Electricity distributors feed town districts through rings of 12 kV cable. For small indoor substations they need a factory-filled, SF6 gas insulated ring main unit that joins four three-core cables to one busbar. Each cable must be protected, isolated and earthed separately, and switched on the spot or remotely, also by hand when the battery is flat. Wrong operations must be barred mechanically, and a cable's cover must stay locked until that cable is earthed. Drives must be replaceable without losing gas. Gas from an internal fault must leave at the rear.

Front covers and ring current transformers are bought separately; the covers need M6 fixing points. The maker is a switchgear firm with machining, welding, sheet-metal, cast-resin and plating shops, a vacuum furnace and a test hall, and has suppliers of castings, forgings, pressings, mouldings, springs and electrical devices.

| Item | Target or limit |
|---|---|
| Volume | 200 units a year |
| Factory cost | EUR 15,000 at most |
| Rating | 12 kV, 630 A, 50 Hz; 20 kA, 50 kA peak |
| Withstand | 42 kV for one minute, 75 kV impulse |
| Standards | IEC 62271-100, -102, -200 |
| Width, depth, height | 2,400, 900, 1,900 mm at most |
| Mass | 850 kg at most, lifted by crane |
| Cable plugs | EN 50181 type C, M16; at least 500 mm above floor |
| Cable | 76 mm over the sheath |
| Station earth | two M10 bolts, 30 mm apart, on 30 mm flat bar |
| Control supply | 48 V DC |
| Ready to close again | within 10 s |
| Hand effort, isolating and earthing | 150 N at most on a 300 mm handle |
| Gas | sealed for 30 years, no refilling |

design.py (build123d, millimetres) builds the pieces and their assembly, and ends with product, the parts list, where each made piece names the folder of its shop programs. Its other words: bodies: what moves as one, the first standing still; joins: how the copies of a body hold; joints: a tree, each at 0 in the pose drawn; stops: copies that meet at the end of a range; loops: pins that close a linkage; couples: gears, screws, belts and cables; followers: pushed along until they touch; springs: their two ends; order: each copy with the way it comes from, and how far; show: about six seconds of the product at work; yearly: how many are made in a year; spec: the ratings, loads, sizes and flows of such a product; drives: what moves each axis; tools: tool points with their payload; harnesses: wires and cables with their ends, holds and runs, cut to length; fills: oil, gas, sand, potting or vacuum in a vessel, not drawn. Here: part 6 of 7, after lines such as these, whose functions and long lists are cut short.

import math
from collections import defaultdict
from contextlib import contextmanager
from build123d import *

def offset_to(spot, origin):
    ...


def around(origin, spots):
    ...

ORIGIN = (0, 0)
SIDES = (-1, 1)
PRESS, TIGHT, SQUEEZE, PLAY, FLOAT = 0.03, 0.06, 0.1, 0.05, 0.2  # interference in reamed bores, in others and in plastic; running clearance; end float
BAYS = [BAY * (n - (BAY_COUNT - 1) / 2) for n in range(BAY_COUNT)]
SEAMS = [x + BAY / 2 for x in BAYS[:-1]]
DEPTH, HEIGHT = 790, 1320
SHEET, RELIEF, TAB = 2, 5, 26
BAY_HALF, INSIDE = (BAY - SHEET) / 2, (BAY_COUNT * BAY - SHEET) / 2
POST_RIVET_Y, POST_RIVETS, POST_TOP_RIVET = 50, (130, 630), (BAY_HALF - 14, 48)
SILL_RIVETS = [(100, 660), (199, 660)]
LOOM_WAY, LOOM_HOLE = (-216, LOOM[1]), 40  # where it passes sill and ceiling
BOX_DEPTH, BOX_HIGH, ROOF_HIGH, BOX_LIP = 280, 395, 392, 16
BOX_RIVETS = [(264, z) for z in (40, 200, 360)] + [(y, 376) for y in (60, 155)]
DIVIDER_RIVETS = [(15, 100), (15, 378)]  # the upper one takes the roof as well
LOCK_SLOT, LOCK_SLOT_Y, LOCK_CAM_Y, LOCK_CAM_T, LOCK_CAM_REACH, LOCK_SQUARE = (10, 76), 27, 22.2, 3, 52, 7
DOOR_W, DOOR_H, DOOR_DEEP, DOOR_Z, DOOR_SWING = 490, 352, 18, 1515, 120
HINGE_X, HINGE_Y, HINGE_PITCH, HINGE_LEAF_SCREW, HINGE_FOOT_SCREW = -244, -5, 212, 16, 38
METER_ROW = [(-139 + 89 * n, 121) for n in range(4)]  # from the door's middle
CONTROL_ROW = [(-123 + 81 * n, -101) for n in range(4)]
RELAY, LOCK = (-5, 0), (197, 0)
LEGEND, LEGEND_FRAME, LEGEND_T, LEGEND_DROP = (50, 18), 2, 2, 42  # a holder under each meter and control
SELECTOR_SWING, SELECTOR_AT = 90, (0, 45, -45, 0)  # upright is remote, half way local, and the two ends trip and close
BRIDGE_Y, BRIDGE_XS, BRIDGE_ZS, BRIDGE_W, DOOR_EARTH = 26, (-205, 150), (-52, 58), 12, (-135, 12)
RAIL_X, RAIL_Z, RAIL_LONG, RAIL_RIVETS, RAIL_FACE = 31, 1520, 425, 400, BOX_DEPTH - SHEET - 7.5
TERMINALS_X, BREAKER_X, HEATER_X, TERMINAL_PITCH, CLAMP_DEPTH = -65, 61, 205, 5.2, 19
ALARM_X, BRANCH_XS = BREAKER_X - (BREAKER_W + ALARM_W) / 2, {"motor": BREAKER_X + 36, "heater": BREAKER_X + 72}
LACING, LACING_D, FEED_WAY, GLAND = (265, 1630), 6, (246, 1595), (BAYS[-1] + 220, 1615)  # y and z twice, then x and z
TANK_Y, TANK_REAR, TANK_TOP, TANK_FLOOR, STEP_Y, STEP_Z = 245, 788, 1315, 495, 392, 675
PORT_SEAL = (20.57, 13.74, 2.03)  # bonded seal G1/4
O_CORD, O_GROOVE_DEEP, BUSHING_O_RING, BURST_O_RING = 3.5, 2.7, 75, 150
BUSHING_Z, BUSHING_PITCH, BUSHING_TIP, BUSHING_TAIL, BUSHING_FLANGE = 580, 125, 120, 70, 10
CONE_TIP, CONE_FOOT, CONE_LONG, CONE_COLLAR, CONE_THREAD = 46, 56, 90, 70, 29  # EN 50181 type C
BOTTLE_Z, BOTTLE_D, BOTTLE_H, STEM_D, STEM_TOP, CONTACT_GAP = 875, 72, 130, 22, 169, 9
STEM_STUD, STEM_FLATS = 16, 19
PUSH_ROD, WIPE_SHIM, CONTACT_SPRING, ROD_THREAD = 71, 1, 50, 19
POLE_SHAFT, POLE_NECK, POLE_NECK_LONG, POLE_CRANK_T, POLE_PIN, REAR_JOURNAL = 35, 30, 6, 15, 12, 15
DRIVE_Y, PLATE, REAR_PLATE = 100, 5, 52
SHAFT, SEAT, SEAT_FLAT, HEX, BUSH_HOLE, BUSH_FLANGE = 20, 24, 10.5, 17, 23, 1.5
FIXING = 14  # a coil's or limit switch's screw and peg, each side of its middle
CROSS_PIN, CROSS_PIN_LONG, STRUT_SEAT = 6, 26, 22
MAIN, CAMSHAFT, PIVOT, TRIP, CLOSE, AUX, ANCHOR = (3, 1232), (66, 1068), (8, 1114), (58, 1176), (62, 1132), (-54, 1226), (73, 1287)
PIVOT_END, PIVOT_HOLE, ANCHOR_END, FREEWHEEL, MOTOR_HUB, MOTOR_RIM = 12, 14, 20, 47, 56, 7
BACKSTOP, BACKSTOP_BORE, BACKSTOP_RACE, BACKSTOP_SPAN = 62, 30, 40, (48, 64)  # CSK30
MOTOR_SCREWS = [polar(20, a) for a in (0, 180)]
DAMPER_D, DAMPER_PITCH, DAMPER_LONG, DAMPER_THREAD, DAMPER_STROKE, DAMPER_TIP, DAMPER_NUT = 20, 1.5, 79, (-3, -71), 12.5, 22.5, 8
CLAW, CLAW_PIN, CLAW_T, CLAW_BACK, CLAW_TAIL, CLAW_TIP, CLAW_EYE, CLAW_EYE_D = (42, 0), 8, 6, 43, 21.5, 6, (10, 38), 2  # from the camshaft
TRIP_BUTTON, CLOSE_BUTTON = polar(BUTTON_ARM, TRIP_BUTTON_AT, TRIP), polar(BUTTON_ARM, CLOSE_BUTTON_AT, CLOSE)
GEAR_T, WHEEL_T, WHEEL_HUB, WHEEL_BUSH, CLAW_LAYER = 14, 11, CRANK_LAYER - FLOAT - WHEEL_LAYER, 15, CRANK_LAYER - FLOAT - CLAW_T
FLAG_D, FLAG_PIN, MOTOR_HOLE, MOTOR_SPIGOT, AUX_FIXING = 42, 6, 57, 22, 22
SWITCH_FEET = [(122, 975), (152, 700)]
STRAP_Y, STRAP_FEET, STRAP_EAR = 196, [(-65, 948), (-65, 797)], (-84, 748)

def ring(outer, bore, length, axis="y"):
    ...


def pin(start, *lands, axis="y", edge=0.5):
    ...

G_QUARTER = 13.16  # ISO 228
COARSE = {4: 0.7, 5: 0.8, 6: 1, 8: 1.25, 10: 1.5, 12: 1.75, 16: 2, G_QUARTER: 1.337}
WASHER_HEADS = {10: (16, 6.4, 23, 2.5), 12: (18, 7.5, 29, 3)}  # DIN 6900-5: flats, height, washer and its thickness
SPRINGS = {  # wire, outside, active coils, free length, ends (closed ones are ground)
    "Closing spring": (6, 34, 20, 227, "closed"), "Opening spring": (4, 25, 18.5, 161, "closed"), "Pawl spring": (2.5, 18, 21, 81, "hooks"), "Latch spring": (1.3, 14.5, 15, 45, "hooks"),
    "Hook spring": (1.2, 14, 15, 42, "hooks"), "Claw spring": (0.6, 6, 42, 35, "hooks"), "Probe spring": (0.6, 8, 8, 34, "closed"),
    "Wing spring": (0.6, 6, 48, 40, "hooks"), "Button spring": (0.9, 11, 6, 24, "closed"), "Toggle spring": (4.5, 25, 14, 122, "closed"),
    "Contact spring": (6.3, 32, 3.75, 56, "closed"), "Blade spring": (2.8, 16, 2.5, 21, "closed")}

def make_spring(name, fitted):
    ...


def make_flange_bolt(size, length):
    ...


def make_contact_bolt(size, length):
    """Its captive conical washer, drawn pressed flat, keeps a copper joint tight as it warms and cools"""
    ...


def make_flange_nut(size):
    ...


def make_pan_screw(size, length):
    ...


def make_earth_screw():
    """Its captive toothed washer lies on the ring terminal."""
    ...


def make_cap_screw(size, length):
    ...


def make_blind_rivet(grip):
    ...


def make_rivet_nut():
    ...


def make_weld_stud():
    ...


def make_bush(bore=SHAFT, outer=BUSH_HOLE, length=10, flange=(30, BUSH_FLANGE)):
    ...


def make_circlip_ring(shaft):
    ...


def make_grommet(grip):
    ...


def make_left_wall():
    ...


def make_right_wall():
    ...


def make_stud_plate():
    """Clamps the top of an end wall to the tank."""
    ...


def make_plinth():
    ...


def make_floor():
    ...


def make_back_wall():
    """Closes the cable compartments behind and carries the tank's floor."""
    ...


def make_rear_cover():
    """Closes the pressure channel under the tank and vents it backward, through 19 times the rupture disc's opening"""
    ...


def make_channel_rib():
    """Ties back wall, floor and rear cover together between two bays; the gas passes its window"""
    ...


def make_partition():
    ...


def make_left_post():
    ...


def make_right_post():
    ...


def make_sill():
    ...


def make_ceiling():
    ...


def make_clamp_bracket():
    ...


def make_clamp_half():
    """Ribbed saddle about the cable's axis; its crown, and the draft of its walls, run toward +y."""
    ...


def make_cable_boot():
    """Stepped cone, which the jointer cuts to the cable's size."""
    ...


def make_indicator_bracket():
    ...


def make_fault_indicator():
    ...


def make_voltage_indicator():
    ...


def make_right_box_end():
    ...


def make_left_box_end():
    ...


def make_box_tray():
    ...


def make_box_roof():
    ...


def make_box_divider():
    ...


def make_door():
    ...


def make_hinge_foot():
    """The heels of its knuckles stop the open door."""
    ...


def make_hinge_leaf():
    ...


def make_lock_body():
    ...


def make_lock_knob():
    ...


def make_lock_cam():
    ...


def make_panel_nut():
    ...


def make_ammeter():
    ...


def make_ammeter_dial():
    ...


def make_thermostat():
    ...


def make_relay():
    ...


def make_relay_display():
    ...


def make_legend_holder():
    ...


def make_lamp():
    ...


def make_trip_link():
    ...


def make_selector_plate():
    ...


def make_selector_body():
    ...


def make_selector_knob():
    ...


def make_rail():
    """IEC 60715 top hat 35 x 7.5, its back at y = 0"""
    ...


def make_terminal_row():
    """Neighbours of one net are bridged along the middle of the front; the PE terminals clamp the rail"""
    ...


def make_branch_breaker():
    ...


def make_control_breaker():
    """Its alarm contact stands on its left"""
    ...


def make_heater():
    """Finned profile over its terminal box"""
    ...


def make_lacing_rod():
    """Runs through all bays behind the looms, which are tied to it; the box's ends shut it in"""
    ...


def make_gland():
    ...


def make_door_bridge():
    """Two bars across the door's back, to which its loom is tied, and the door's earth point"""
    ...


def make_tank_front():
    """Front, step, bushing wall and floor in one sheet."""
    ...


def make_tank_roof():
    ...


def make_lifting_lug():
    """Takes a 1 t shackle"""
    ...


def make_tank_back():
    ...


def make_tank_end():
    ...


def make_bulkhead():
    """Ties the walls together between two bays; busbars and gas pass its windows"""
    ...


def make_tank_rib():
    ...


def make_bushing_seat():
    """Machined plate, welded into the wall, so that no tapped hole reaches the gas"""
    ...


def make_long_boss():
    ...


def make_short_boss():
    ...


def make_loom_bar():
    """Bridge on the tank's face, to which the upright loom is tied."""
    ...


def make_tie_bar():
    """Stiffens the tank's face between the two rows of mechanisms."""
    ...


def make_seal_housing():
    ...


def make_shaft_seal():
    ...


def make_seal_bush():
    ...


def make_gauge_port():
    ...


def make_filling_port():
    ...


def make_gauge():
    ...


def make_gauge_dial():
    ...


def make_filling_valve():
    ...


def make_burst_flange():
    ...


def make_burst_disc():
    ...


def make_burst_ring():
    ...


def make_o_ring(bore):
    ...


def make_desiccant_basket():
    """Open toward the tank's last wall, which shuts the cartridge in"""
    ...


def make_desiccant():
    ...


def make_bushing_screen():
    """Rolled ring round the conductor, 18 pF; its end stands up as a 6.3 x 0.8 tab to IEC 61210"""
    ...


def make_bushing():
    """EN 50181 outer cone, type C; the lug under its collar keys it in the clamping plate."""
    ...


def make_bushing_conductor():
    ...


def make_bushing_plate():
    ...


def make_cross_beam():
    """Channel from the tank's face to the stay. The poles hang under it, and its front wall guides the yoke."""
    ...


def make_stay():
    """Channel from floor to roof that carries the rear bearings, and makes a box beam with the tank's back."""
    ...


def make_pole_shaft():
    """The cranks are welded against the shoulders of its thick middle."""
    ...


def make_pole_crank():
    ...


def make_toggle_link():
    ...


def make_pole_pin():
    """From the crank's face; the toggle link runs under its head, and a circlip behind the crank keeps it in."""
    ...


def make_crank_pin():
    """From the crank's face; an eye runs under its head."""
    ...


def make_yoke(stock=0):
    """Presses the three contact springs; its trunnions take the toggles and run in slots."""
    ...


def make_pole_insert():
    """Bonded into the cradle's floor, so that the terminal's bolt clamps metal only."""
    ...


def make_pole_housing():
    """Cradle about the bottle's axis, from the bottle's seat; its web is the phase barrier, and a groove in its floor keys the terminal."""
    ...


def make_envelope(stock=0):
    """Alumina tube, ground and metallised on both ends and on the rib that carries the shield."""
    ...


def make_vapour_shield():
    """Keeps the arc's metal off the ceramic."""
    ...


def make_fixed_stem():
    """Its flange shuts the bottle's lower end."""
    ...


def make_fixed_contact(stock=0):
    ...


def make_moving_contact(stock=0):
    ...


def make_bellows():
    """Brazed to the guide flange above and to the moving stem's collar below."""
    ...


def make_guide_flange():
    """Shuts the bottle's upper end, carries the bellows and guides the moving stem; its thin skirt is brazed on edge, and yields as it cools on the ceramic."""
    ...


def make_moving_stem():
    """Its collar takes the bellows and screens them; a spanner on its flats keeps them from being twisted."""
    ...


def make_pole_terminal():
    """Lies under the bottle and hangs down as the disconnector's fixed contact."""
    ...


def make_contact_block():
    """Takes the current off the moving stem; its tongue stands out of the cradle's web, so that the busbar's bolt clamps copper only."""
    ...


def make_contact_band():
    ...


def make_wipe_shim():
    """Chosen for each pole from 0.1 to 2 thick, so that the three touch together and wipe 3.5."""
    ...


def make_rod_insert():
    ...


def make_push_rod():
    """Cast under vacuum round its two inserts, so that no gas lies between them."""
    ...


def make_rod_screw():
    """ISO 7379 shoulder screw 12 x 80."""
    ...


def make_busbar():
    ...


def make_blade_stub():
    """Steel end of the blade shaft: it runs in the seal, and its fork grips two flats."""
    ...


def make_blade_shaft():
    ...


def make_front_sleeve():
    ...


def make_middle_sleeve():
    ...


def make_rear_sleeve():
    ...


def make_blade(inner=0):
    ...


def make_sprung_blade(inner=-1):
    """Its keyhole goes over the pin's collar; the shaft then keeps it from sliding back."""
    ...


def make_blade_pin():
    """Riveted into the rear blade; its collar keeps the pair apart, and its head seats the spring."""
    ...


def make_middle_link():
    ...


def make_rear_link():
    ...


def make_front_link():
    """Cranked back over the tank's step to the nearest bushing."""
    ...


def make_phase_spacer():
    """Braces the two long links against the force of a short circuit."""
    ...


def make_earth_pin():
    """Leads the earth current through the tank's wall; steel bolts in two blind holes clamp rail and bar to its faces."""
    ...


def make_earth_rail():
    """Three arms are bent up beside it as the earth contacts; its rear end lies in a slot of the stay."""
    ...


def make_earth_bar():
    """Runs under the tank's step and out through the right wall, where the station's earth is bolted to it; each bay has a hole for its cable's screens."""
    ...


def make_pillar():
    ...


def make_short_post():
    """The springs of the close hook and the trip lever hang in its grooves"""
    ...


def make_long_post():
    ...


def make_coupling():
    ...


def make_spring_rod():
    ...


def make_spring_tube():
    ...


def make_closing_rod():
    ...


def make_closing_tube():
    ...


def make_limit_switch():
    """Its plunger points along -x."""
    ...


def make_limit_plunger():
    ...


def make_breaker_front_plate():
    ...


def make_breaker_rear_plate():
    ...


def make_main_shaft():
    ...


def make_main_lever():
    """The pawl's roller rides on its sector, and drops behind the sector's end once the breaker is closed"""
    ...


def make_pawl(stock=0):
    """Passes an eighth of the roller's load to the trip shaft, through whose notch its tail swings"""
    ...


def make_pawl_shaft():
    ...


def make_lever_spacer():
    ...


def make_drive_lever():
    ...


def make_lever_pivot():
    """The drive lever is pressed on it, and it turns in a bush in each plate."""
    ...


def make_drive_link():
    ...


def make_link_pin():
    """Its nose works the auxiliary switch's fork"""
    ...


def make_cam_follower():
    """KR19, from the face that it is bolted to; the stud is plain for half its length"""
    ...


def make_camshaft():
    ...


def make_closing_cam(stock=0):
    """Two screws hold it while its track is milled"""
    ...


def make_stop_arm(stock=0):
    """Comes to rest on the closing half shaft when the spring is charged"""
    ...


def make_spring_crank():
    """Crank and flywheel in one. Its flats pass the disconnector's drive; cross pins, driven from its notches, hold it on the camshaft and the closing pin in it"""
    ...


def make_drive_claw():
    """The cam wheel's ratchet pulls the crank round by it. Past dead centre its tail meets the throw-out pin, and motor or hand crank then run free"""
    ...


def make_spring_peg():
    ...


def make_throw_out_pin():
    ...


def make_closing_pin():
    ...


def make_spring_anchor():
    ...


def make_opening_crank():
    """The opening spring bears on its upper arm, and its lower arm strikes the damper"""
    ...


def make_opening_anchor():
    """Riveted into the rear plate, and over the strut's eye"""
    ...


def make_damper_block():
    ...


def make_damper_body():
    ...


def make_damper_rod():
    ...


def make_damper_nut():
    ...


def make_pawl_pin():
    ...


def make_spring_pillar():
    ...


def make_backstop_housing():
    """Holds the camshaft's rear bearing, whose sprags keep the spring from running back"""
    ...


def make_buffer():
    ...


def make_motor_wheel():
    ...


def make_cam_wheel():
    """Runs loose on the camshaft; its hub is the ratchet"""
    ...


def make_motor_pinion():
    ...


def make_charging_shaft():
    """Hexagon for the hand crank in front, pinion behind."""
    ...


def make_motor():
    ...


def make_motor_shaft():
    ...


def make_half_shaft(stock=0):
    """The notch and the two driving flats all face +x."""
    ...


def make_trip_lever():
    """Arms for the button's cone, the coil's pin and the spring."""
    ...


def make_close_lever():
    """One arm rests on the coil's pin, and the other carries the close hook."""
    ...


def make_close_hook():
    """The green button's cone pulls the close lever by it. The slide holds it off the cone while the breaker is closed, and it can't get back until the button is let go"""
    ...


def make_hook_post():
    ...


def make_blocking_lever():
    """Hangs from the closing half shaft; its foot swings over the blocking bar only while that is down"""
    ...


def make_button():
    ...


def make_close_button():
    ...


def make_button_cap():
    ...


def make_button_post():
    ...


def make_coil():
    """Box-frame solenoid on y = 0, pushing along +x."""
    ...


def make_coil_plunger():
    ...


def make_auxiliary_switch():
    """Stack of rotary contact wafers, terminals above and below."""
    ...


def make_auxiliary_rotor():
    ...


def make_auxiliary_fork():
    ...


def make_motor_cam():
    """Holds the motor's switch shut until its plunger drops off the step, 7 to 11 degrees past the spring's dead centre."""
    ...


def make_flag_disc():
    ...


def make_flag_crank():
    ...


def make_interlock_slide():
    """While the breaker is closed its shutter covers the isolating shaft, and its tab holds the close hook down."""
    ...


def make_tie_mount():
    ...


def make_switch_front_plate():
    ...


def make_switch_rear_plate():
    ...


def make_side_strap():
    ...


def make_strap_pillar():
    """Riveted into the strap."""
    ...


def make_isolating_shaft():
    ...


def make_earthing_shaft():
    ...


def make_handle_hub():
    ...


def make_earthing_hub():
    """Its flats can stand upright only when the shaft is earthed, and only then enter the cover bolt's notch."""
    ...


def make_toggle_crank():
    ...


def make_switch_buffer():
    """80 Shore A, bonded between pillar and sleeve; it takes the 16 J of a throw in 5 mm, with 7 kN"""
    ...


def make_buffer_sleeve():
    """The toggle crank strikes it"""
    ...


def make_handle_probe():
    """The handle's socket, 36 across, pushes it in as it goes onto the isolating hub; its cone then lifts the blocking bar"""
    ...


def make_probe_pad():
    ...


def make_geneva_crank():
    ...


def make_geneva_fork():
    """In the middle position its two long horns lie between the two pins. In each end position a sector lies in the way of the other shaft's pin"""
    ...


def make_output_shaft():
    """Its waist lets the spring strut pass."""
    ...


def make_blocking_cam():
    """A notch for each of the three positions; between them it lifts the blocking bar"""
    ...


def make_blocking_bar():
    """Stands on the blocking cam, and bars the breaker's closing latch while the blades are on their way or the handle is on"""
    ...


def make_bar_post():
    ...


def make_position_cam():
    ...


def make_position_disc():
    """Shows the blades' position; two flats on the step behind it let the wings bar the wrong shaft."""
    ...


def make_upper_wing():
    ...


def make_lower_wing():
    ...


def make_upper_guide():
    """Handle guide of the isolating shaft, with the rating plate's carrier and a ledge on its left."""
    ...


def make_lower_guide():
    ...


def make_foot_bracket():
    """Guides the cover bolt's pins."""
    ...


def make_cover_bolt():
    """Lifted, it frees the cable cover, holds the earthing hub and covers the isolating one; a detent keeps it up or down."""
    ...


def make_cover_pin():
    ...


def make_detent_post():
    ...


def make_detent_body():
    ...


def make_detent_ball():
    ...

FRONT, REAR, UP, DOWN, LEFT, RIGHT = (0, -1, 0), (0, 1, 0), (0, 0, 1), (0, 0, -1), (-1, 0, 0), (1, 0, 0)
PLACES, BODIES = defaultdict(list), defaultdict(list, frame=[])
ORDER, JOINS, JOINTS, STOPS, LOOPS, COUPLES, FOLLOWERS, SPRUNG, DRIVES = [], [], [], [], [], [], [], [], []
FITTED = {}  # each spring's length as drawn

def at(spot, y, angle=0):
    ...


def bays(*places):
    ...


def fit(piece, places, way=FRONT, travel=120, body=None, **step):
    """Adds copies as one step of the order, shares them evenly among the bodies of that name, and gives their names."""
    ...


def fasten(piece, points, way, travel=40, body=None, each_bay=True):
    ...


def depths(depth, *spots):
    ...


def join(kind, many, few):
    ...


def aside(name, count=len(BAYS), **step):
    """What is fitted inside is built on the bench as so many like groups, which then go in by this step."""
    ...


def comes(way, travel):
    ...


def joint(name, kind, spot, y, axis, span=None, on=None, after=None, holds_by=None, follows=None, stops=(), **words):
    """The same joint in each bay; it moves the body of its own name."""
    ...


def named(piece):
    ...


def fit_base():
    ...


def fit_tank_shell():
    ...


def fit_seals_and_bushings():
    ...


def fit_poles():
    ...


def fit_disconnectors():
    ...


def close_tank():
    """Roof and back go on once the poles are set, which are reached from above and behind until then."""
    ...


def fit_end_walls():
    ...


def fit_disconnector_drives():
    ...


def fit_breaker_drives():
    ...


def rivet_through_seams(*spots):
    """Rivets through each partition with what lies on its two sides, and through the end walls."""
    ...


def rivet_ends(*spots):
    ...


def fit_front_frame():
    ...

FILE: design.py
def fit_relay_box():
    fit("Box tray", [Pos(0, 0, HEIGHT)], UP)
    fasten("Long rivet", [(s * POST_TOP_RIVET[0], POST_TOP_RIVET[1], HEIGHT + SHEET) for s in SIDES], UP)
    join("snap", fasten("Box grommet", [(*LOOM_WAY, HEIGHT + SHEET)], UP), named("Ceiling"))
    fit("Box divider", [Pos(x, 0, HEIGHT) for x in SEAMS], UP, 420)
    fasten("Rivet", [(x + u, BOX_DEPTH, HEIGHT + z) for x in SEAMS for u, z in DIVIDER_RIVETS[:1]], REAR, each_bay=False)
    back = BOX_DEPTH - SHEET
    with aside("rail", **comes(FRONT, 320)):
        rails = fit("Rail", bays(Pos(RAIL_X, back, RAIL_Z)))
        for name, x in (("Terminal row", TERMINALS_X), ("Control breaker", BREAKER_X), *[("Branch breaker", x) for x in BRANCH_XS.values()], ("Heater", HEATER_X)):
            join("snap", fit(name, bays(Pos(x, RAIL_FACE, RAIL_Z))), rails)
    fasten("Short rivet", [(RAIL_X + s * RAIL_RIVETS / 2, back - 1, RAIL_Z) for s in SIDES], FRONT)
    join("snap", fasten("Sill grommet", [(x + SHEET / 2, *FEED_WAY) for x in SEAMS], RIGHT, each_bay=False), named("Box divider"))
    fit("Lacing rod", [Pos(0.5 - INSIDE, *LACING)], LEFT, 2 * INSIDE)
    join("snap", fasten("Gland", [(GLAND[0], BOX_DEPTH, GLAND[1])], REAR, each_bay=False), named("Box tray"))
    for s, name in zip(SIDES, ("Left box end", "Right box end")):
        fit(name, [Pos(s * INSIDE, 0, HEIGHT)], (s, 0, 0))
    rivet_ends(*[(y, HEIGHT + z) for y, z in BOX_RIVETS[:3]])


def fit_roof():
    fit("Box roof", [Pos(0, 0, HEIGHT + ROOF_HIGH)], UP)
    fasten("Long rivet", [(x + u, BOX_DEPTH + SHEET, HEIGHT + z) for x in SEAMS for u, z in DIVIDER_RIVETS[1:]], REAR, each_bay=False)
    rivet_ends(*[(y, HEIGHT + z) for y, z in BOX_RIVETS[3:]])


def fit_doors():
    def on_door(*spots, y=0):
        return bays(*[Pos(u, y, DOOR_Z + v) for u, v in spots])

    hinges = [(HINGE_X, s * HINGE_PITCH / 2) for s in SIDES]
    with aside("door", **comes(FRONT, 200)):
        doors = fit("Door", on_door(ORIGIN), body="door")
        join("weld", fit("Door bridge", on_door(ORIGIN), REAR, body="door"), doors)  # spot welds
        fasten("Earth screw", [(DOOR_EARTH[0], BRIDGE_Y + 1, DOOR_Z + DOOR_EARTH[1])], REAR, body="door")
        for case, parts, spots in (("Ammeter", ["Ammeter dial"], METER_ROW[:3]), ("Thermostat", [], METER_ROW[3:]),
                                   ("Relay", ["Relay display"], [RELAY]), ("Trip link", [], CONTROL_ROW[:1])):
            cases = join("snap", fit(case, on_door(*spots), body="door"), doors)
            for part in parts:
                join("glue", fit(part, on_door(*spots), None, body="door"), cases)
        join("glue", fit("Legend holder", on_door(*around((0, -LEGEND_DROP), METER_ROW + CONTROL_ROW)), body="door"), doors)
        fit("Green lamp", on_door(CONTROL_ROW[1]), body="door")
        fit("Red lamp", on_door(CONTROL_ROW[2]), body="door")
        plates = fit("Selector plate", on_door(CONTROL_ROW[3]), body="door")
        knobs = fit("Selector knob", [place * at(ORIGIN, 0, angle) for place, angle in zip(on_door(CONTROL_ROW[3]), SELECTOR_AT)], None, body="selector")
        fit("Selector body", on_door(CONTROL_ROW[3], y=SHEET), REAR, body="door")
        barrels = fit("Lock body", on_door(LOCK), body="door")
        wings = fit("Lock knob", on_door(LOCK), None, body="lock")
        fit("Panel nut", on_door(*CONTROL_ROW[1:3], LOCK, y=SHEET), REAR, body="door")
        fit("Hinge leaf", on_door(*hinges, y=HINGE_Y), body="door")
        feet = fit("Hinge foot", on_door(*hinges, y=HINGE_Y), None)
        fasten("Screw M4x6", [(u + HINGE_LEAF_SCREW, SHEET, DOOR_Z + v) for u, v in hinges], REAR, body="door")
    fasten("Tapping screw", [(SHEET - BAY_HALF, HINGE_Y + HINGE_FOOT_SCREW, DOOR_Z + v) for _, v in hinges], RIGHT)
    join("press", fit("Lock cam", on_door(LOCK, y=LOCK_CAM_Y), body="lock", path=[[0, 5, 0], [-30, 0, 0], [0, 100, 0]]), wings)
    joint("door", "hinge", (HINGE_X, DOOR_Z + HINGE_PITCH / 2), HINGE_Y, DOWN, [0, DOOR_SWING], after={"lock": 90}, holds_by="hand",
          stops=[(DOOR_SWING, doors, feet[::2])])
    joint("lock", "hinge", (LOCK[0], DOOR_Z + LOCK[1]), 10, REAR, [0, 90], on="door", holds_by=[barrels, wings])
    joint("selector", "hinge", (CONTROL_ROW[3][0], DOOR_Z + CONTROL_ROW[3][1]), 0, REAR, on="door", holds_by=[plates, knobs])
    for entry, angle in zip(JOINTS[-len(BAYS):], SELECTOR_AT):
        entry["range"] = [angle - SELECTOR_SWING, angle + SELECTOR_SWING]


fit_base()
with aside("tank", 1, **comes(UP, 500)):
    fit_tank_shell()
    fit_seals_and_bushings()
    fit_poles()
    fit_disconnectors()
    close_tank()
fit_end_walls()
fit("Sill", bays(Pos(0, 0, STEP_Z)), travel=260)
rivet_through_seams(*SILL_RIVETS)
join("snap", fasten("Sill grommet", [(*LOOM_WAY, STEP_Z)], UP), named("Sill"))
fit_disconnector_drives()
fasten("Cap screw M8x16", depths(REAR_PLATE, *SWITCH_FEET, STRAP_EAR), FRONT, 160)
fit_breaker_drives()
fit_front_frame()
fit_relay_box()
fit_doors()
fit_roof()


def copies(name, piece):
    return [place * piece for place in PLACES[name]]


def coils(name):
    return copies(name, make_spring(name, FITTED[name]))


if __name__ == "__main__":
    assembly = Compound(children=[
        *copies("Plinth", make_plinth()),  # Plinth
        *copies("Floor", make_floor()),  # Floor
        *copies("Back wall", make_back_wall()),  # Back wall
        *copies("Rear cover", make_rear_cover()),  # Rear cover
        *copies("Channel rib", make_channel_rib()),  # Channel rib
        *copies("Partition", make_partition()),  # Partition
        *copies("Rivet", make_blind_rivet(2 * SHEET)),  # Rivet
        *copies("Tapping screw", make_pan_screw(4.8, 13)),  # Tapping screw
        *copies("Cable boot", make_cable_boot()),  # Cable boot
        *copies("Clamp bracket", make_clamp_bracket()),  # Clamp bracket
        *copies("Clamp half", make_clamp_half()),  # Clamp half
        *copies("Clamp bolt", make_flange_bolt(10, 90)),  # Clamp bolt
        *copies("Nut M10", make_flange_nut(10)),  # Nut M10
        *copies("Tank front", make_tank_front()),  # Tank front
        *copies("Bulkhead", make_bulkhead()),  # Bulkhead
        *copies("Tank rib", make_tank_rib()),  # Tank rib
        *copies("Bushing seat", make_bushing_seat()),  # Bushing seat
        *copies("Seal housing", make_seal_housing()),  # Seal housing
        *copies("Long boss", make_long_boss()),  # Long boss
        *copies("Short boss", make_short_boss()),  # Short boss
        *copies("Tie bar", make_tie_bar()),  # Tie bar
        *copies("Loom bar", make_loom_bar()),  # Loom bar
        *copies("Gauge port", make_gauge_port()),  # Gauge port
        *copies("Filling port", make_filling_port()),  # Filling port
        *copies("Burst flange", make_burst_flange()),  # Burst flange
        *copies("Earth pin", make_earth_pin()),  # Earth pin
        *copies("Cross beam", make_cross_beam()),  # Cross beam
        *copies("Tank end", make_tank_end()),  # Tank end
        *copies("Tank roof", make_tank_roof()),  # Tank roof
        *copies("Desiccant", make_desiccant()),  # Desiccant
        *copies("Desiccant basket", make_desiccant_basket()),  # Desiccant basket
        *copies("Shaft seal", make_shaft_seal()),  # Shaft seal
        *copies("Seal bush", make_seal_bush()),  # Seal bush
        *copies("Bushing conductor", make_bushing_conductor()),  # Bushing conductor
        *copies("Bushing screen", make_bushing_screen()),  # Bushing screen
        *copies("Bushing", make_bushing()),  # Bushing
        *copies("O-ring", make_o_ring(BUSHING_O_RING)),  # O-ring
        *copies("Burst O-ring", make_o_ring(BURST_O_RING)),  # Burst O-ring
        *copies("Bushing plate", make_bushing_plate()),  # Bushing plate
        *copies("Cap screw M8x16", make_cap_screw(8, 16)),  # Cap screw M8x16
        *copies("Burst disc", make_burst_disc()),  # Burst disc
        *copies("Burst ring", make_burst_ring()),  # Burst ring
        *copies("Yoke", make_yoke()),  # Yoke
        *copies("Toggle link", make_toggle_link()),  # Toggle link
        *copies("Fixed stem", make_fixed_stem()),  # Fixed stem
        *copies("Envelope", make_envelope()),  # Envelope
        *copies("Vapour shield", make_vapour_shield()),  # Vapour shield
        *copies("Fixed contact", make_fixed_contact()),  # Fixed contact
        *copies("Moving stem", make_moving_stem()),  # Moving stem
        *copies("Moving contact", make_moving_contact()),  # Moving contact
        *copies("Bellows", make_bellows()),  # Bellows
        *copies("Guide flange", make_guide_flange()),  # Guide flange
        *copies("Contact block", make_contact_block()),  # Contact block
        *copies("Contact band", make_contact_band()),  # Contact band
        *copies("Pole terminal", make_pole_terminal()),  # Pole terminal
        *copies("Pole housing", make_pole_housing()),  # Pole housing
        *copies("Pole insert", make_pole_insert()),  # Pole insert
        *copies("Wipe shim", make_wipe_shim()),  # Wipe shim
        *copies("Bolt M10x40", make_contact_bolt(10, 40)),  # Bolt M10x40
        *copies("Push rod", make_push_rod()),  # Push rod
        *copies("Rod insert", make_rod_insert()),  # Rod insert
        *coils("Contact spring"),  # Contact spring
        *copies("Bolt M8x25", make_flange_bolt(8, 25)),  # Bolt M8x25
        *copies("Rod screw", make_rod_screw()),  # Rod screw
        *copies("Pole shaft", make_pole_shaft()),  # Pole shaft

        *copies("Pole crank", make_pole_crank()),  # Pole crank
        *copies("Pole pin", make_pole_pin()),  # Pole pin
        *copies("Small circlip", make_circlip_ring(POLE_PIN)),  # Small circlip
        *copies("Crank pin", make_crank_pin()),  # Crank pin
        *copies("Busbar", make_busbar()),  # Busbar
        *copies("Bolt M10x30", make_contact_bolt(10, 30)),  # Bolt M10x30
        *copies("Earth rail", make_earth_rail()),  # Earth rail
        *copies("Bolt M10x25", make_contact_bolt(10, 25)),  # Bolt M10x25
        *copies("Blade stub", make_blade_stub()),  # Blade stub
        *copies("Front link", make_front_link()),  # Front link
        *copies("Blade", make_blade()),  # Blade
        *copies("Blade pin", make_blade_pin()),  # Blade pin
        *coils("Blade spring"),  # Blade spring
        *copies("Sprung blade", make_sprung_blade()),  # Sprung blade
        *copies("Bolt M12x30", make_contact_bolt(12, 30)),  # Bolt M12x30
        *copies("Middle link", make_middle_link()),  # Middle link
        *copies("Rear link", make_rear_link()),  # Rear link
        *copies("Blade shaft", make_blade_shaft()),  # Blade shaft
        *copies("Phase spacer", make_phase_spacer()),  # Phase spacer
        *copies("Front sleeve", make_front_sleeve()),  # Front sleeve
        *copies("Middle sleeve", make_middle_sleeve()),  # Middle sleeve
        *copies("Rear sleeve", make_rear_sleeve()),  # Rear sleeve
        *copies("Stay", make_stay()),  # Stay
        *copies("Bush", make_bush()),  # Bush
        *copies("Tank back", make_tank_back()),  # Tank back
        *copies("Weld stud", make_weld_stud()),  # Weld stud
        *copies("Gauge", make_gauge()),  # Gauge
        *copies("Gauge dial", make_gauge_dial()),  # Gauge dial
        *copies("Filling valve", make_filling_valve()),  # Filling valve
        *copies("Bonded seal", ring(*PORT_SEAL)),  # Bonded seal
        *copies("Earth bar", make_earth_bar()),  # Earth bar
        *copies("Left wall", make_left_wall()),  # Left wall
        *copies("Lifting lug", make_lifting_lug()),  # Lifting lug
        *copies("Stud plate", make_stud_plate()),  # Stud plate
        *copies("Nut M8", make_flange_nut(8)),  # Nut M8
        *copies("Right wall", make_right_wall()),  # Right wall
        *copies("Sill", make_sill()),  # Sill
        *copies("Long rivet", make_blind_rivet(3 * SHEET)),  # Long rivet
        *copies("Sill grommet", make_grommet(SHEET)),  # Sill grommet
        *copies("Side strap", make_side_strap()),  # Side strap
        *copies("Strap pillar", make_strap_pillar()),  # Strap pillar
        *copies("Coupling", make_coupling()),  # Coupling
        *copies("Switch rear plate", make_switch_rear_plate()),  # Switch rear plate
        *copies("Isolating shaft", make_isolating_shaft()),  # Isolating shaft
        *copies("Earthing shaft", make_earthing_shaft()),  # Earthing shaft
        *copies("Spring rod", make_spring_rod()),  # Spring rod
        *coils("Toggle spring"),  # Toggle spring
        *copies("Spring tube", make_spring_tube()),  # Spring tube
        *copies("Toggle crank", make_toggle_crank()),  # Toggle crank
        *copies("Output shaft", make_output_shaft()),  # Output shaft
        *copies("Blocking cam", make_blocking_cam()),  # Blocking cam
        *copies("Blocking bar", make_blocking_bar()),  # Blocking bar
        *copies("Bar post", make_bar_post()),  # Bar post
        *copies("Pillar", make_pillar()),  # Pillar
        *copies("Switch buffer", make_switch_buffer()),  # Switch buffer
        *copies("Buffer sleeve", make_buffer_sleeve()),  # Buffer sleeve
        *copies("Handle probe", make_handle_probe()),  # Handle probe
        *copies("Probe pad", make_probe_pad()),  # Probe pad
        *coils("Probe spring"),  # Probe spring
        *copies("Switch front plate", make_switch_front_plate()),  # Switch front plate
        *copies("Limit switch", make_limit_switch()),  # Limit switch
        *copies("Limit plunger", make_limit_plunger()),  # Limit plunger
        *copies("Screw M4x12", make_pan_screw(4, 12)),  # Screw M4x12
        *copies("Long post", make_long_post()),  # Long post
        *copies("Geneva crank", make_geneva_crank()),  # Geneva crank
        *copies("Geneva pin", pin(0, (10, 16), axis="z")),  # Geneva pin
        *copies("Geneva fork", make_geneva_fork()),  # Geneva fork
        *copies("Position cam", make_position_cam()),  # Position cam
        *copies("Upper guide", make_upper_guide()),  # Upper guide
        *copies("Screw M6x10", make_pan_screw(6, 10)),  # Screw M6x10
        *copies("Handle hub", make_handle_hub()),  # Handle hub
        *copies("Earthing hub", make_earthing_hub()),  # Earthing hub
        *copies("Cross pin", pin(0, (CROSS_PIN + PRESS, CROSS_PIN_LONG), axis="z")),  # Cross pin
        *copies("Foot bracket", make_foot_bracket()),  # Foot bracket
        *copies("Lower guide", make_lower_guide()),  # Lower guide
        *copies("Cover bolt", make_cover_bolt()),  # Cover bolt
        *copies("Cover pin", make_cover_pin()),  # Cover pin
        *copies("Detent post", make_detent_post()),  # Detent post
        *copies("Detent body", make_detent_body()),  # Detent body
        *copies("Detent ball", make_detent_ball()),  # Detent ball
        *copies("Upper wing", make_upper_wing()),  # Upper wing
        *copies("Lower wing", make_lower_wing()),  # Lower wing
        *copies("Position disc", make_position_disc()),  # Position disc
        *copies("Screw M4x10", make_pan_screw(4, 10)),  # Screw M4x10
        *coils("Wing spring"),  # Wing spring
        *copies("Breaker rear plate", make_breaker_rear_plate()),  # Breaker rear plate
        *copies("Backstop housing", make_backstop_housing()),  # Backstop housing
        *copies("Backstop", ring(BACKSTOP, BACKSTOP_RACE + 2 * PLAY, 16)),  # Backstop
        *copies("Backstop race", ring(BACKSTOP_RACE, BACKSTOP_BORE, 16)),  # Backstop race
        *copies("Throw-out pin", make_throw_out_pin()),  # Throw-out pin
        *copies("Spring anchor", make_spring_anchor()),  # Spring anchor
        *copies("Lever pivot", make_lever_pivot()),  # Lever pivot
        *copies("Small bush", make_bush(PIVOT_END, PIVOT_HOLE, 6, (20, 1))),  # Small bush
        *copies("Spring pillar", make_spring_pillar()),  # Spring pillar
        *copies("Buffer", make_buffer()),  # Buffer
        *copies("Motor", make_motor()),  # Motor
        *copies("Motor shaft", make_motor_shaft()),  # Motor shaft
        *copies("Screw M5x12", make_pan_screw(5, 12)),  # Screw M5x12
        *copies("Main shaft", make_main_shaft()),  # Main shaft
        *coils("Opening spring"),  # Opening spring
        *copies("Drive lever", make_drive_lever()),  # Drive lever
        *copies("Cam follower", make_cam_follower()),  # Cam follower
        *copies("Circlip", make_circlip_ring(SHAFT)),  # Circlip
        *copies("Main lever", make_main_lever()),  # Main lever
        *copies("Pawl", make_pawl()),  # Pawl
        *copies("Pawl shaft", make_pawl_shaft()),  # Pawl shaft
        *copies("Pawl pin", make_pawl_pin()),  # Pawl pin
        *coils("Pawl spring"),  # Pawl spring
        *copies("Blocking lever", make_blocking_lever()),  # Blocking lever
        *copies("Lever spacer", make_lever_spacer()),  # Lever spacer
        *copies("Half shaft", make_half_shaft()),  # Half shaft
        *copies("Drive link", make_drive_link()),  # Drive link
        *copies("Link pin", make_link_pin()),  # Link pin
        *copies("Camshaft", make_camshaft()),  # Camshaft
        *copies("Closing cam", make_closing_cam()),  # Closing cam
        *copies("Stop arm", make_stop_arm()),  # Stop arm
        *copies("Breaker front plate", make_breaker_front_plate()),  # Breaker front plate
        *copies("Short post", make_short_post()),  # Short post
        *copies("Coil", make_coil()),  # Coil
        *copies("Coil plunger", make_coil_plunger()),  # Coil plunger
        *copies("Auxiliary switch", make_auxiliary_switch()),  # Auxiliary switch
        *copies("Auxiliary rotor", make_auxiliary_rotor()),  # Auxiliary rotor
        *copies("Auxiliary fork", make_auxiliary_fork()),  # Auxiliary fork
        *copies("Trip lever", make_trip_lever()),  # Trip lever
        *copies("Close lever", make_close_lever()),  # Close lever
        *coils("Latch spring"),  # Latch spring
        *copies("Hook post", make_hook_post()),  # Hook post
        *copies("Close hook", make_close_hook()),  # Close hook
        *coils("Hook spring"),  # Hook spring
        *copies("Motor cam", make_motor_cam()),  # Motor cam
        *coils("Button spring"),  # Button spring
        *copies("Button", make_button()),  # Button
        *copies("Close button", make_close_button()),  # Close button
        *copies("Button post", make_button_post()),  # Button post
        *copies("Red cap", make_button_cap()),  # Red cap
        *copies("Green cap", make_button_cap()),  # Green cap
        *copies("Interlock slide", make_interlock_slide()),  # Interlock slide
        *copies("Tie mount", make_tie_mount()),  # Tie mount
        *copies("Flag crank", make_flag_crank()),  # Flag crank
        *copies("Flag pin", pin(0, (6, 10), axis="z")),  # Flag pin
        *copies("Flag disc", make_flag_disc()),  # Flag disc
        *copies("Motor pinion", make_motor_pinion()),  # Motor pinion
        *copies("Charging shaft", make_charging_shaft()),  # Charging shaft
        *copies("Freewheel", ring(FREEWHEEL, SHAFT, GEAR_T)),  # Freewheel
        *copies("Motor wheel", make_motor_wheel()),  # Motor wheel
        *copies("Cam wheel", make_cam_wheel()),  # Cam wheel
        *copies("Wheel bush", ring(BUSH_HOLE, SHAFT, WHEEL_BUSH)),  # Wheel bush
        *copies("Drive claw", make_drive_claw()),  # Drive claw
        *copies("Claw dowel", pin(0, (CLAW_PIN, 16), axis="z")),  # Claw dowel
        *copies("Spring peg", make_spring_peg()),  # Spring peg
        *coils("Claw spring"),  # Claw spring
        *copies("Spring crank", make_spring_crank()),  # Spring crank
        *copies("Closing pin", make_closing_pin()),  # Closing pin
        *copies("Closing rod", make_closing_rod()),  # Closing rod
        *copies("Closing tube", make_closing_tube()),  # Closing tube
        *copies("Opening crank", make_opening_crank()),  # Opening crank
        *copies("Opening anchor", make_opening_anchor()),  # Opening anchor
        *copies("Damper block", make_damper_block()),  # Damper block
        *copies("Damper body", make_damper_body()),  # Damper body
        *copies("Damper rod", make_damper_rod()),  # Damper rod
        *copies("Damper nut", make_damper_nut()),  # Damper nut
        *coils("Closing spring"),  # Closing spring
        *copies("Left post", make_left_post()),  # Left post
        *copies("Rivet nut", make_rivet_nut()),  # Rivet nut
        *copies("Right post", make_right_post()),  # Right post
        *copies("Ceiling", make_ceiling()),  # Ceiling
        *copies("Indicator bracket", make_indicator_bracket()),  # Indicator bracket
        *copies("Fault indicator", make_fault_indicator()),  # Fault indicator
        *copies("Voltage indicator", make_voltage_indicator()),  # Voltage indicator
        *copies("Box tray", make_box_tray()),  # Box tray
        *copies("Box grommet", make_grommet(2 * SHEET)),  # Box grommet
        *copies("Box divider", make_box_divider()),  # Box divider
        *copies("Rail", make_rail()),  # Rail
        *copies("Terminal row", make_terminal_row()),  # Terminal row
        *copies("Control breaker", make_control_breaker()),  # Control breaker
        *copies("Branch breaker", make_branch_breaker()),  # Branch breaker
        *copies("Heater", make_heater()),  # Heater
        *copies("Lacing rod", make_lacing_rod()),  # Lacing rod
        *copies("Gland", make_gland()),  # Gland
        *copies("Short rivet", make_blind_rivet(SHEET + 1)),  # Short rivet
        *copies("Left box end", make_left_box_end()),  # Left box end
        *copies("Right box end", make_right_box_end()),  # Right box end
        *copies("Door", make_door()),  # Door
        *copies("Door bridge", make_door_bridge()),  # Door bridge
        *copies("Earth screw", make_earth_screw()),  # Earth screw
        *copies("Ammeter", make_ammeter()),  # Ammeter
        *copies("Ammeter dial", make_ammeter_dial()),  # Ammeter dial
        *copies("Thermostat", make_thermostat()),  # Thermostat
        *copies("Relay", make_relay()),  # Relay
        *copies("Relay display", make_relay_display()),  # Relay display
        *copies("Trip link", make_trip_link()),  # Trip link
        *copies("Legend holder", make_legend_holder()),  # Legend holder
        *copies("Green lamp", make_lamp()),  # Green lamp
        *copies("Red lamp", make_lamp()),  # Red lamp
        *copies("Selector plate", make_selector_plate()),  # Selector plate
        *copies("Selector knob", make_selector_knob()),  # Selector knob
        *copies("Selector body", make_selector_body()),  # Selector body
        *copies("Lock body", make_lock_body()),  # Lock body
        *copies("Lock knob", make_lock_knob()),  # Lock knob
        *copies("Panel nut", make_panel_nut()),  # Panel nut
        *copies("Hinge leaf", make_hinge_leaf()),  # Hinge leaf
        *copies("Hinge foot", make_hinge_foot()),  # Hinge foot
        *copies("Screw M4x6", make_pan_screw(4, 6)),  # Screw M4x6
        *copies("Lock cam", make_lock_cam()),  # Lock cam
        *copies("Box roof", make_box_roof()),  # Box roof
    ])


def made(material, finish, *names, **words):
    return {name: {"folder": name.lower().replace(" ", "_").replace("-", "_"), "material": material, "finish": finish, **words} for name in names}


def unit(sold_as, material, **parts):
    """The pieces of one bought unit, each with its finish and grams."""
    return {name.replace("_", " "): {"bought": sold_as, "material": material, "finish": finish, "grams": grams} for name, (finish, grams) in parts.items()}


def thread(male, size, start, end, pitch=None):
    return {"male": male, "d": size, "pitch": pitch or COARSE[size], "from": start, "to": end}


def along_y(male, size, start, end, *spots, pitch=None):
    return [thread(male, size, (u, start, v), (u, end, v), pitch) for u, v in spots or [ORIGIN]]


def along_z(male, size, start, end, pitch=None):
    return [thread(male, size, (0, 0, start), (0, 0, end), pitch)]


ZINC, STAINLESS, BLACK, WHITE = "zinc steel", "stainless steel", "black plastic", "white plastic"
FLANGE_BOLTS = {"Clamp bolt": (10, 90, 68), "Bolt M8x25": (8, 25, 18)}
CONTACT_BOLTS = {"Bolt M10x25": (10, 25, 32), "Bolt M10x30": (10, 30, 35), "Bolt M10x40": (10, 40, 40), "Bolt M12x30": (12, 30, 54)}
PIECES = {
    **made("galvanised steel DX51D", ZINC, "Plinth", "Floor", "Back wall", "Rear cover", "Partition", "Clamp bracket", "Left wall", "Right wall", "Sill", "Left post", "Right post",
           "Channel rib", "Ceiling", "Indicator bracket", "Box tray", "Box divider", "Box roof", "Left box end", "Right box end"),
    **made("steel DC01", "#e4e7ea paint", "Door", "Door bridge"),
    **made("steel DC01", ZINC, "Interlock slide", "Upper guide", "Lower guide", "Foot bracket", "Cover bolt", "Upper wing", "Lower wing", "Flag disc", "Probe pad"),
    **made("stainless steel 304", STAINLESS, "Tank front", "Tank roof", "Tank back", "Tank end", "Tank rib", "Tie bar", "Loom bar", "Bulkhead", "Bushing seat", "Bushing plate", "Seal housing", "Long boss",
           "Short boss", "Gauge port", "Filling port", "Burst flange", "Burst ring", "Cross beam", "Stay", "Desiccant basket", "Pole shaft", "Pole crank", "Blade stub", "Lacing rod",
           "Lifting lug"),
    **made("mild steel S235", ZINC, "Stud plate", "Side strap", "Switch front plate", "Switch rear plate", "Breaker front plate", "Breaker rear plate", "Flag crank", "Lever spacer",
           "Blocking bar", "Blocking cam", "Blocking lever", "Damper block"),
    **made("free-cutting steel 11SMnPb30", ZINC, "Button post", "Spring rod", "Spring tube", "Closing rod", "Closing tube", "Pawl pin", "Spring peg"),
    **made("cold-heading steel C10C", ZINC, "Pillar", "Spring pillar", "Strap pillar", "Long post", "Short post", "Cover pin", "Blade pin", "Bar post", "Detent post",
           "Opening anchor", "Hook post", "Throw-out pin", "Handle probe", set=True),
    **made("steel C45", ZINC, "Yoke", "Toggle link", "Coupling", "Isolating shaft", "Earthing shaft", "Output shaft", "Spring anchor", "Lever pivot", "Backstop housing",
           "Handle hub", "Earthing hub", "Pawl shaft"),
    **made("steel C45", "blackened steel", "Drive lever", "Drive link", "Spring crank", "Toggle crank", "Geneva crank", "Geneva fork", "Trip lever", "Close lever",
           "Motor wheel", "Cam wheel", "Opening crank", "Close hook", "Drive claw"),
    **made("alloy steel 42CrMo4", ZINC, "Main shaft", "Camshaft", "Half shaft"),
    **made("case-hardening steel 16MnCr5", ZINC, "Charging shaft"),
    **made("alloy steel 42CrMo4", "blackened steel", "Main lever", "Closing cam", "Stop arm", "Crank pin", "Pole pin", "Link pin", "Closing pin", "Pawl", "Motor pinion"),
    **made("spring steel", "blackened steel", *SPRINGS),
    **made("copper ETP", "copper", "Busbar", "Earth pin", "Earth bar"),
    **made("copper ETP", "silver", "Bushing conductor", "Pole terminal", "Contact block", "Blade", "Sprung blade", "Earth rail", "Front link", "Middle link", "Rear link"),
    **made("copper OFHC", "copper", "Fixed stem"),
    **made("copper CuCr1Zr", "silver", "Moving stem"),
    **made("copper-chromium contact", "copper", "Fixed contact", "Moving contact"),
    **made("ceramic Al2O3", "white", "Envelope"),
    **made("stainless steel 304L", STAINLESS, "Vapour shield", "Guide flange"),
    **made("stainless steel 316L", STAINLESS, "Bellows"),
    **made("bronze CuSn12", "bronze", "Seal bush"),
    **made("brass C260", "brass", "Bushing screen"),
    **made("brass C360", "brass", "Pole insert", "Rod insert"),
    **made("cast epoxy", BLACK, "Bushing"),
    **made("cast epoxy", "#7a3222 plastic", "Pole housing", "Push rod"),
    **made("G10 laminate", "#a9b478 plastic", "Blade shaft", "Phase spacer", "Front sleeve", "Middle sleeve", "Rear sleeve"),
    **made("PA6-GF30", BLACK, "Clamp half"),
    **made("rubber EPDM", "black rubber", "Cable boot"),
    **made("rubber PU", "black rubber", "Buffer", "Switch buffer"),
    **made("mild steel S235", "blackened steel", "Buffer sleeve"),
    **made("acetal (POM)", BLACK, "Button", "Close button", "Motor cam", "Position cam", "Auxiliary fork"),
    **made("acetal (POM)", WHITE, "Position disc"),
    **made("acetal (POM)", "#b81e34 plastic", "Red cap", folder="button_cap"),
    **made("acetal (POM)", "#12967a plastic", "Green cap", folder="button_cap"),
    **{name: {"bought": size, "finish": ZINC} for name, size in {
        "Tapping screw": "TAPPING 4.8x13", "Cap screw M8x16": "ISO4762 M8x16", "Screw M4x6": "ISO7045 M4x6", "Screw M4x10": "ISO7045 M4x10",
        "Screw M4x12": "ISO7045 M4x12", "Screw M5x12": "ISO7045 M5x12", "Screw M6x10": "ISO7045 M6x10", "Geneva pin": "ISO2338 10x16", "Flag pin": "ISO2338 6x10",
        "Claw dowel": "ISO2338 8x16"}.items()},
    **{name: {"bought": f"hex flange bolt M{size} x {length}, class 8.8, zinc plated, DIN 6921", "material": "steel, class 8.8", "finish": ZINC, "grams": grams,
              "threads": along_z(True, size, -2.5, -length)} for name, (size, length, grams) in FLANGE_BOLTS.items()},
    **{name: {"bought": f"hex bolt M{size} x {length} with captive conical washer, class 8.8, zinc plated, DIN 6900-5", "material": "steel, class 8.8", "finish": ZINC,
              "grams": grams, "threads": along_z(True, size, -2.5, WASHER_HEADS[size][3] - length)} for name, (size, length, grams) in CONTACT_BOLTS.items()},
    **{f"Nut M{size}": {"bought": f"serrated flange nut M{size}, class 8, zinc plated, DIN 6923", "material": "steel, class 8", "finish": finish, "grams": grams,
                        "threads": along_z(False, size, 0, size)} for size, finish, grams in ((8, "brass", 8), (10, ZINC, 13))},
    **unit("blind rivet ISO 15979 4.8 x 8 St/St", "mild steel", Short_rivet=(ZINC, 2)),
    **unit("blind rivet ISO 15979 4.8 x 10 St/St", "mild steel", Rivet=(ZINC, 2.3)),
    **unit("blind rivet ISO 15979 4.8 x 12 St/St", "mild steel", Long_rivet=(ZINC, 2.6)),
    **unit("plain-shank rivet nut M6, flat head, yellow zinc", ZINC, Rivet_nut=("brass", 4.3)),
    **unit("weld stud M8 x 20, ISO 13918 PT, stainless A2", "stainless steel 304", Weld_stud=(STAINLESS, 6.6)),
    **unit("earthing screw M5 x 12 with captive toothed lock washer, DIN 6900-4", "steel, class 4.8", Earth_screw=(ZINC, 3)),
    **unit("shoulder screw 12 x 80, M10, ISO 7379, 12.9", "steel, class 12.9", Rod_screw=("blackened steel", 95)),
    **unit("flanged composite bush 20 x 23 x 11.5, flange 30", "steel, PTFE lined", Bush=("steel", 12)),
    **unit("flanged composite bush 12 x 14 x 7, flange 20", "steel, PTFE lined", Small_bush=("steel", 3.4)),
    **unit("plain composite bush 20 x 23 x 15", "steel, PTFE lined", Wheel_bush=("steel", 11)),
    **unit("grooved pin 6 x 26, hardened steel, ISO 8740", "hardened steel", Cross_pin=("steel", 5.8)),
    **unit("shim ring 10 x 22 x 1, steel", "mild steel", Wipe_shim=("steel", 2.3)),
    **unit("bonded seal G 1/4, 13.74 x 20.57 x 2.03, EPDM", "steel and rubber", Bonded_seal=(ZINC, 2.2)),
    **unit("industrial shock absorber M20 x 1.5, stroke 12.5, 41 N m", "steel", Damper_body=("blackened steel", 133), Damper_rod=("chrome", 16.4)),
    **unit("shock absorber lock nut M20 x 1.5, 24 across flats", "mild steel", Damper_nut=("blackened steel", 13)),
    **unit("press-in ball plunger 8 x 9 with collar, stainless, 14 to 24 N, spring return", "stainless steel 304", Detent_body=(STAINLESS, 1.5), Detent_ball=("steel", 1.1)),
    **unit("shaft circlip DIN 471 20 x 1.2, groove 19 x 1.3", "spring steel", Circlip=("blackened steel", 1.3)),
    **unit("shaft circlip DIN 471 12 x 1, groove 11.5 x 1.1", "spring steel", Small_circlip=("blackened steel", 0.5)),
    **unit("sprag clutch bearing CSK30, 30 x 62 x 16, 138 N m", "bearing steel", Backstop=("steel", 140), Backstop_race=("steel", 60)),
    **unit("sprag clutch bearing CSK20, 20 x 47 x 14, 50 N m", "bearing steel", Freewheel=("steel", 110)),
    **unit("stud cam follower KR19, M8", "bearing steel", Cam_follower=("steel", 29)),
    **unit("twin-lip gas seal 20 x 35 x 10, EPDM", "rubber", Shaft_seal=("black rubber", 10)),
    **unit("rubber grommet, open, for a 40 mm hole, bore 33, 2 mm panel", "rubber", Sill_grommet=("black rubber", 3)),
    **unit("rubber grommet, open, for a 40 mm hole, bore 33, 4 mm panel", "rubber", Box_grommet=("black rubber", 4)),
    **{name: {"bought": f"ORING {bore}x{O_CORD}", "material": "rubber EPDM"} for name, bore in (("O-ring", BUSHING_O_RING), ("Burst O-ring", BURST_O_RING))},
    **unit("rupture disc, 140 mm opening, 2 bar", "stainless steel 316", Burst_disc=(STAINLESS, 118)),
    **unit("molecular sieve cartridge 200 g", "zeolite in steel mesh", Desiccant=("light grey paint", 200)),
    **unit("self-sealing SF6 filling valve DN8, G1/4, with cap", "brass", Filling_valve=("brass", 140)),
    **unit("SF6 density gauge 63, back entry G1/4, 0 to 1 bar", "stainless steel 304", Gauge=("chrome", 150), Gauge_dial=("white paint", 4)),
    **unit("louvred contact band for a 22 mm stem, 630 A", "beryllium copper", Contact_band=("silver", 4)),
    **unit("planetary gear motor 56 mm, 48 V DC 50 W, 110 rpm, 2.5 N m", "steel", Motor=("grey paint", 900), Motor_shaft=("steel", 30)),
    **unit("push solenoid 48 V DC 150 W pulse, 40 N, stroke 14, spring return", "steel and copper", Coil=(ZINC, 330), Coil_plunger=("brass", 55)),
    **unit("plunger limit switch 1 NO 1 NC, 250 V 10 A, spring return", "PC V0", Limit_switch=("#1f8f7c plastic", 40), Limit_plunger=(WHITE, 1)),
    **unit("rotary auxiliary switch 5 NO 5 NC, 250 V 10 A", "PBT-GF30 V0", Auxiliary_switch=(WHITE, 190), Auxiliary_rotor=("steel", 35)),
    **unit("adhesive cable tie mount 20 x 20", "PA6", Tie_mount=(WHITE, 1)),
    **unit("short-circuit and earth fault indicator, panel type, 48 V 1 W", "PC V0 with boards", Fault_indicator=(BLACK, 160)),
    **unit("capacitive voltage indicator 12 kV, three phases, panel type", "PC V0 with boards", Voltage_indicator=("dark grey plastic", 140)),
    **unit("moving-iron ammeter 48 x 48, 5 A", "PC V0", Ammeter=(BLACK, 85), Ammeter_dial=("white paint", 3)),
    **unit("temperature and humidity controller 48 x 48, 48 V 3 W", "PC V0 with boards", Thermostat=("#b4b2b0 plastic", 100)),
    **unit("overcurrent protection relay 184 x 76, 48 V DC 8 W, 5 A inputs", "PC V0 with boards", Relay=(WHITE, 850), Relay_display=("#2f3a35 plastic", 30)),
    **unit("trip isolating link, panel type, 250 V 10 A", "PC V0", Trip_link=("#f0503c plastic", 25)),
    **unit("self-adhesive legend holder 50 x 18", "PC V0", Legend_holder=("#c4c6c8 plastic", 1.4)),
    **unit("signal lamp 22 mm, LED, 48 V DC, green, screw terminals", "PC V0", Green_lamp=("#10b890 plastic", 20)),
    **unit("signal lamp 22 mm, LED, 48 V DC, red, screw terminals", "PC V0", Red_lamp=("#d8101c plastic", 20)),
    **unit("panel nut M22 x 1", "PA6", Panel_nut=(BLACK, 2)),
    **unit("rotary cam switch 16 A, 5 positions with detent, 22 mm fixing", "PA6", Selector_plate=("light grey plastic", 12), Selector_body=(BLACK, 70), Selector_knob=(BLACK, 8)),
    **unit("quarter-turn cam lock 22 mm with wing knob and detent", "zinc", Lock_body=("dark grey paint", 40), Lock_knob=("dark grey paint", 60), Lock_cam=(ZINC, 25)),
    **unit("cabinet corner hinge 30 mm", "zinc", Hinge_leaf=("chrome", 20), Hinge_foot=("chrome", 25)),
    **unit("DIN rail 35 x 7.5, 425 long, two holes", ZINC, Rail=(ZINC, 138)),
    **unit("rail terminals 2.5 mm2 24 A, row of 35 with bridges and end stops", "PA6-GF30 V0", Terminal_row=("light grey plastic", 270)),
    **unit("circuit breaker 2-pole C6 250 V DC, with alarm contact", "PA6-GF30 V0", Control_breaker=("light grey plastic", 175)),
    **unit("circuit breaker 2-pole C1.6 250 V DC", "PA6-GF30 V0", Branch_breaker=("light grey plastic", 135)),
    **unit("PTC enclosure heater 48 V 30 W, self-limiting, class II, rail clip", "aluminium", Heater=("aluminium", 200)),
    **unit("snap-in cable gland, size M20, for 6 to 12 mm", "PA6", Gland=("grey plastic", 11)),
}
THREADS = {
    "Rivet nut": along_z(False, 6, -4.5, -11), "Weld stud": along_z(True, 8, 2, 20), "Earth screw": along_z(True, 5, 0, -11), "Rod screw": along_z(True, 10, -80, -96),
    "Moving stem": along_z(True, 10, STEM_TOP + 3, STEM_TOP + STEM_STUD), "Rod insert": along_z(False, 10, 0, ROD_THREAD),
    "Gauge": along_y(True, G_QUARTER, 0, 11), "Filling valve": along_y(True, G_QUARTER, 0, 11),
    "Motor": along_y(False, 5, REAR_PLATE, REAR_PLATE - 10, *MOTOR_SCREWS), "Coil": along_y(False, 4, 0, -8, (FIXING, 0)),
    "Limit switch": along_y(False, 4, 0, -10, (0, FIXING)), "Auxiliary switch": along_y(False, 4, 0, -10, (0, AUX_FIXING)), "Hinge leaf": along_y(False, 4, -HINGE_Y, 0, (HINGE_LEAF_SCREW, 0)),
    "Cam follower": along_z(True, 8, 10, 20), "Damper body": along_z(True, DAMPER_D, *DAMPER_THREAD, DAMPER_PITCH), "Damper nut": along_z(False, DAMPER_D, 0, DAMPER_NUT, DAMPER_PITCH),
    **{name: along_y(True, 22, 0, length, pitch=1) for name, length in (("Green lamp", 22), ("Red lamp", 22), ("Lock body", 22), ("Selector plate", 12))},
    "Panel nut": along_y(False, 22, 0, 6, pitch=1), "Selector body": along_y(False, 22, 0, 11, pitch=1),
    "Bushing conductor": along_y(False, 16, -BUSHING_TIP, CONE_THREAD - BUSHING_TIP) + along_y(False, 12, BUSHING_TAIL, BUSHING_TAIL - 25),
    "Button post": along_y(True, 6, 1.5, PLATE + 1), "Breaker front plate": along_y(False, 6, 0, PLATE, offset_to(TRIP_BUTTON, CAMSHAFT), offset_to(CLOSE_BUTTON, CAMSHAFT)),
}
for piece_name, piece_threads in THREADS.items():
    PIECES[piece_name]["threads"] = piece_threads
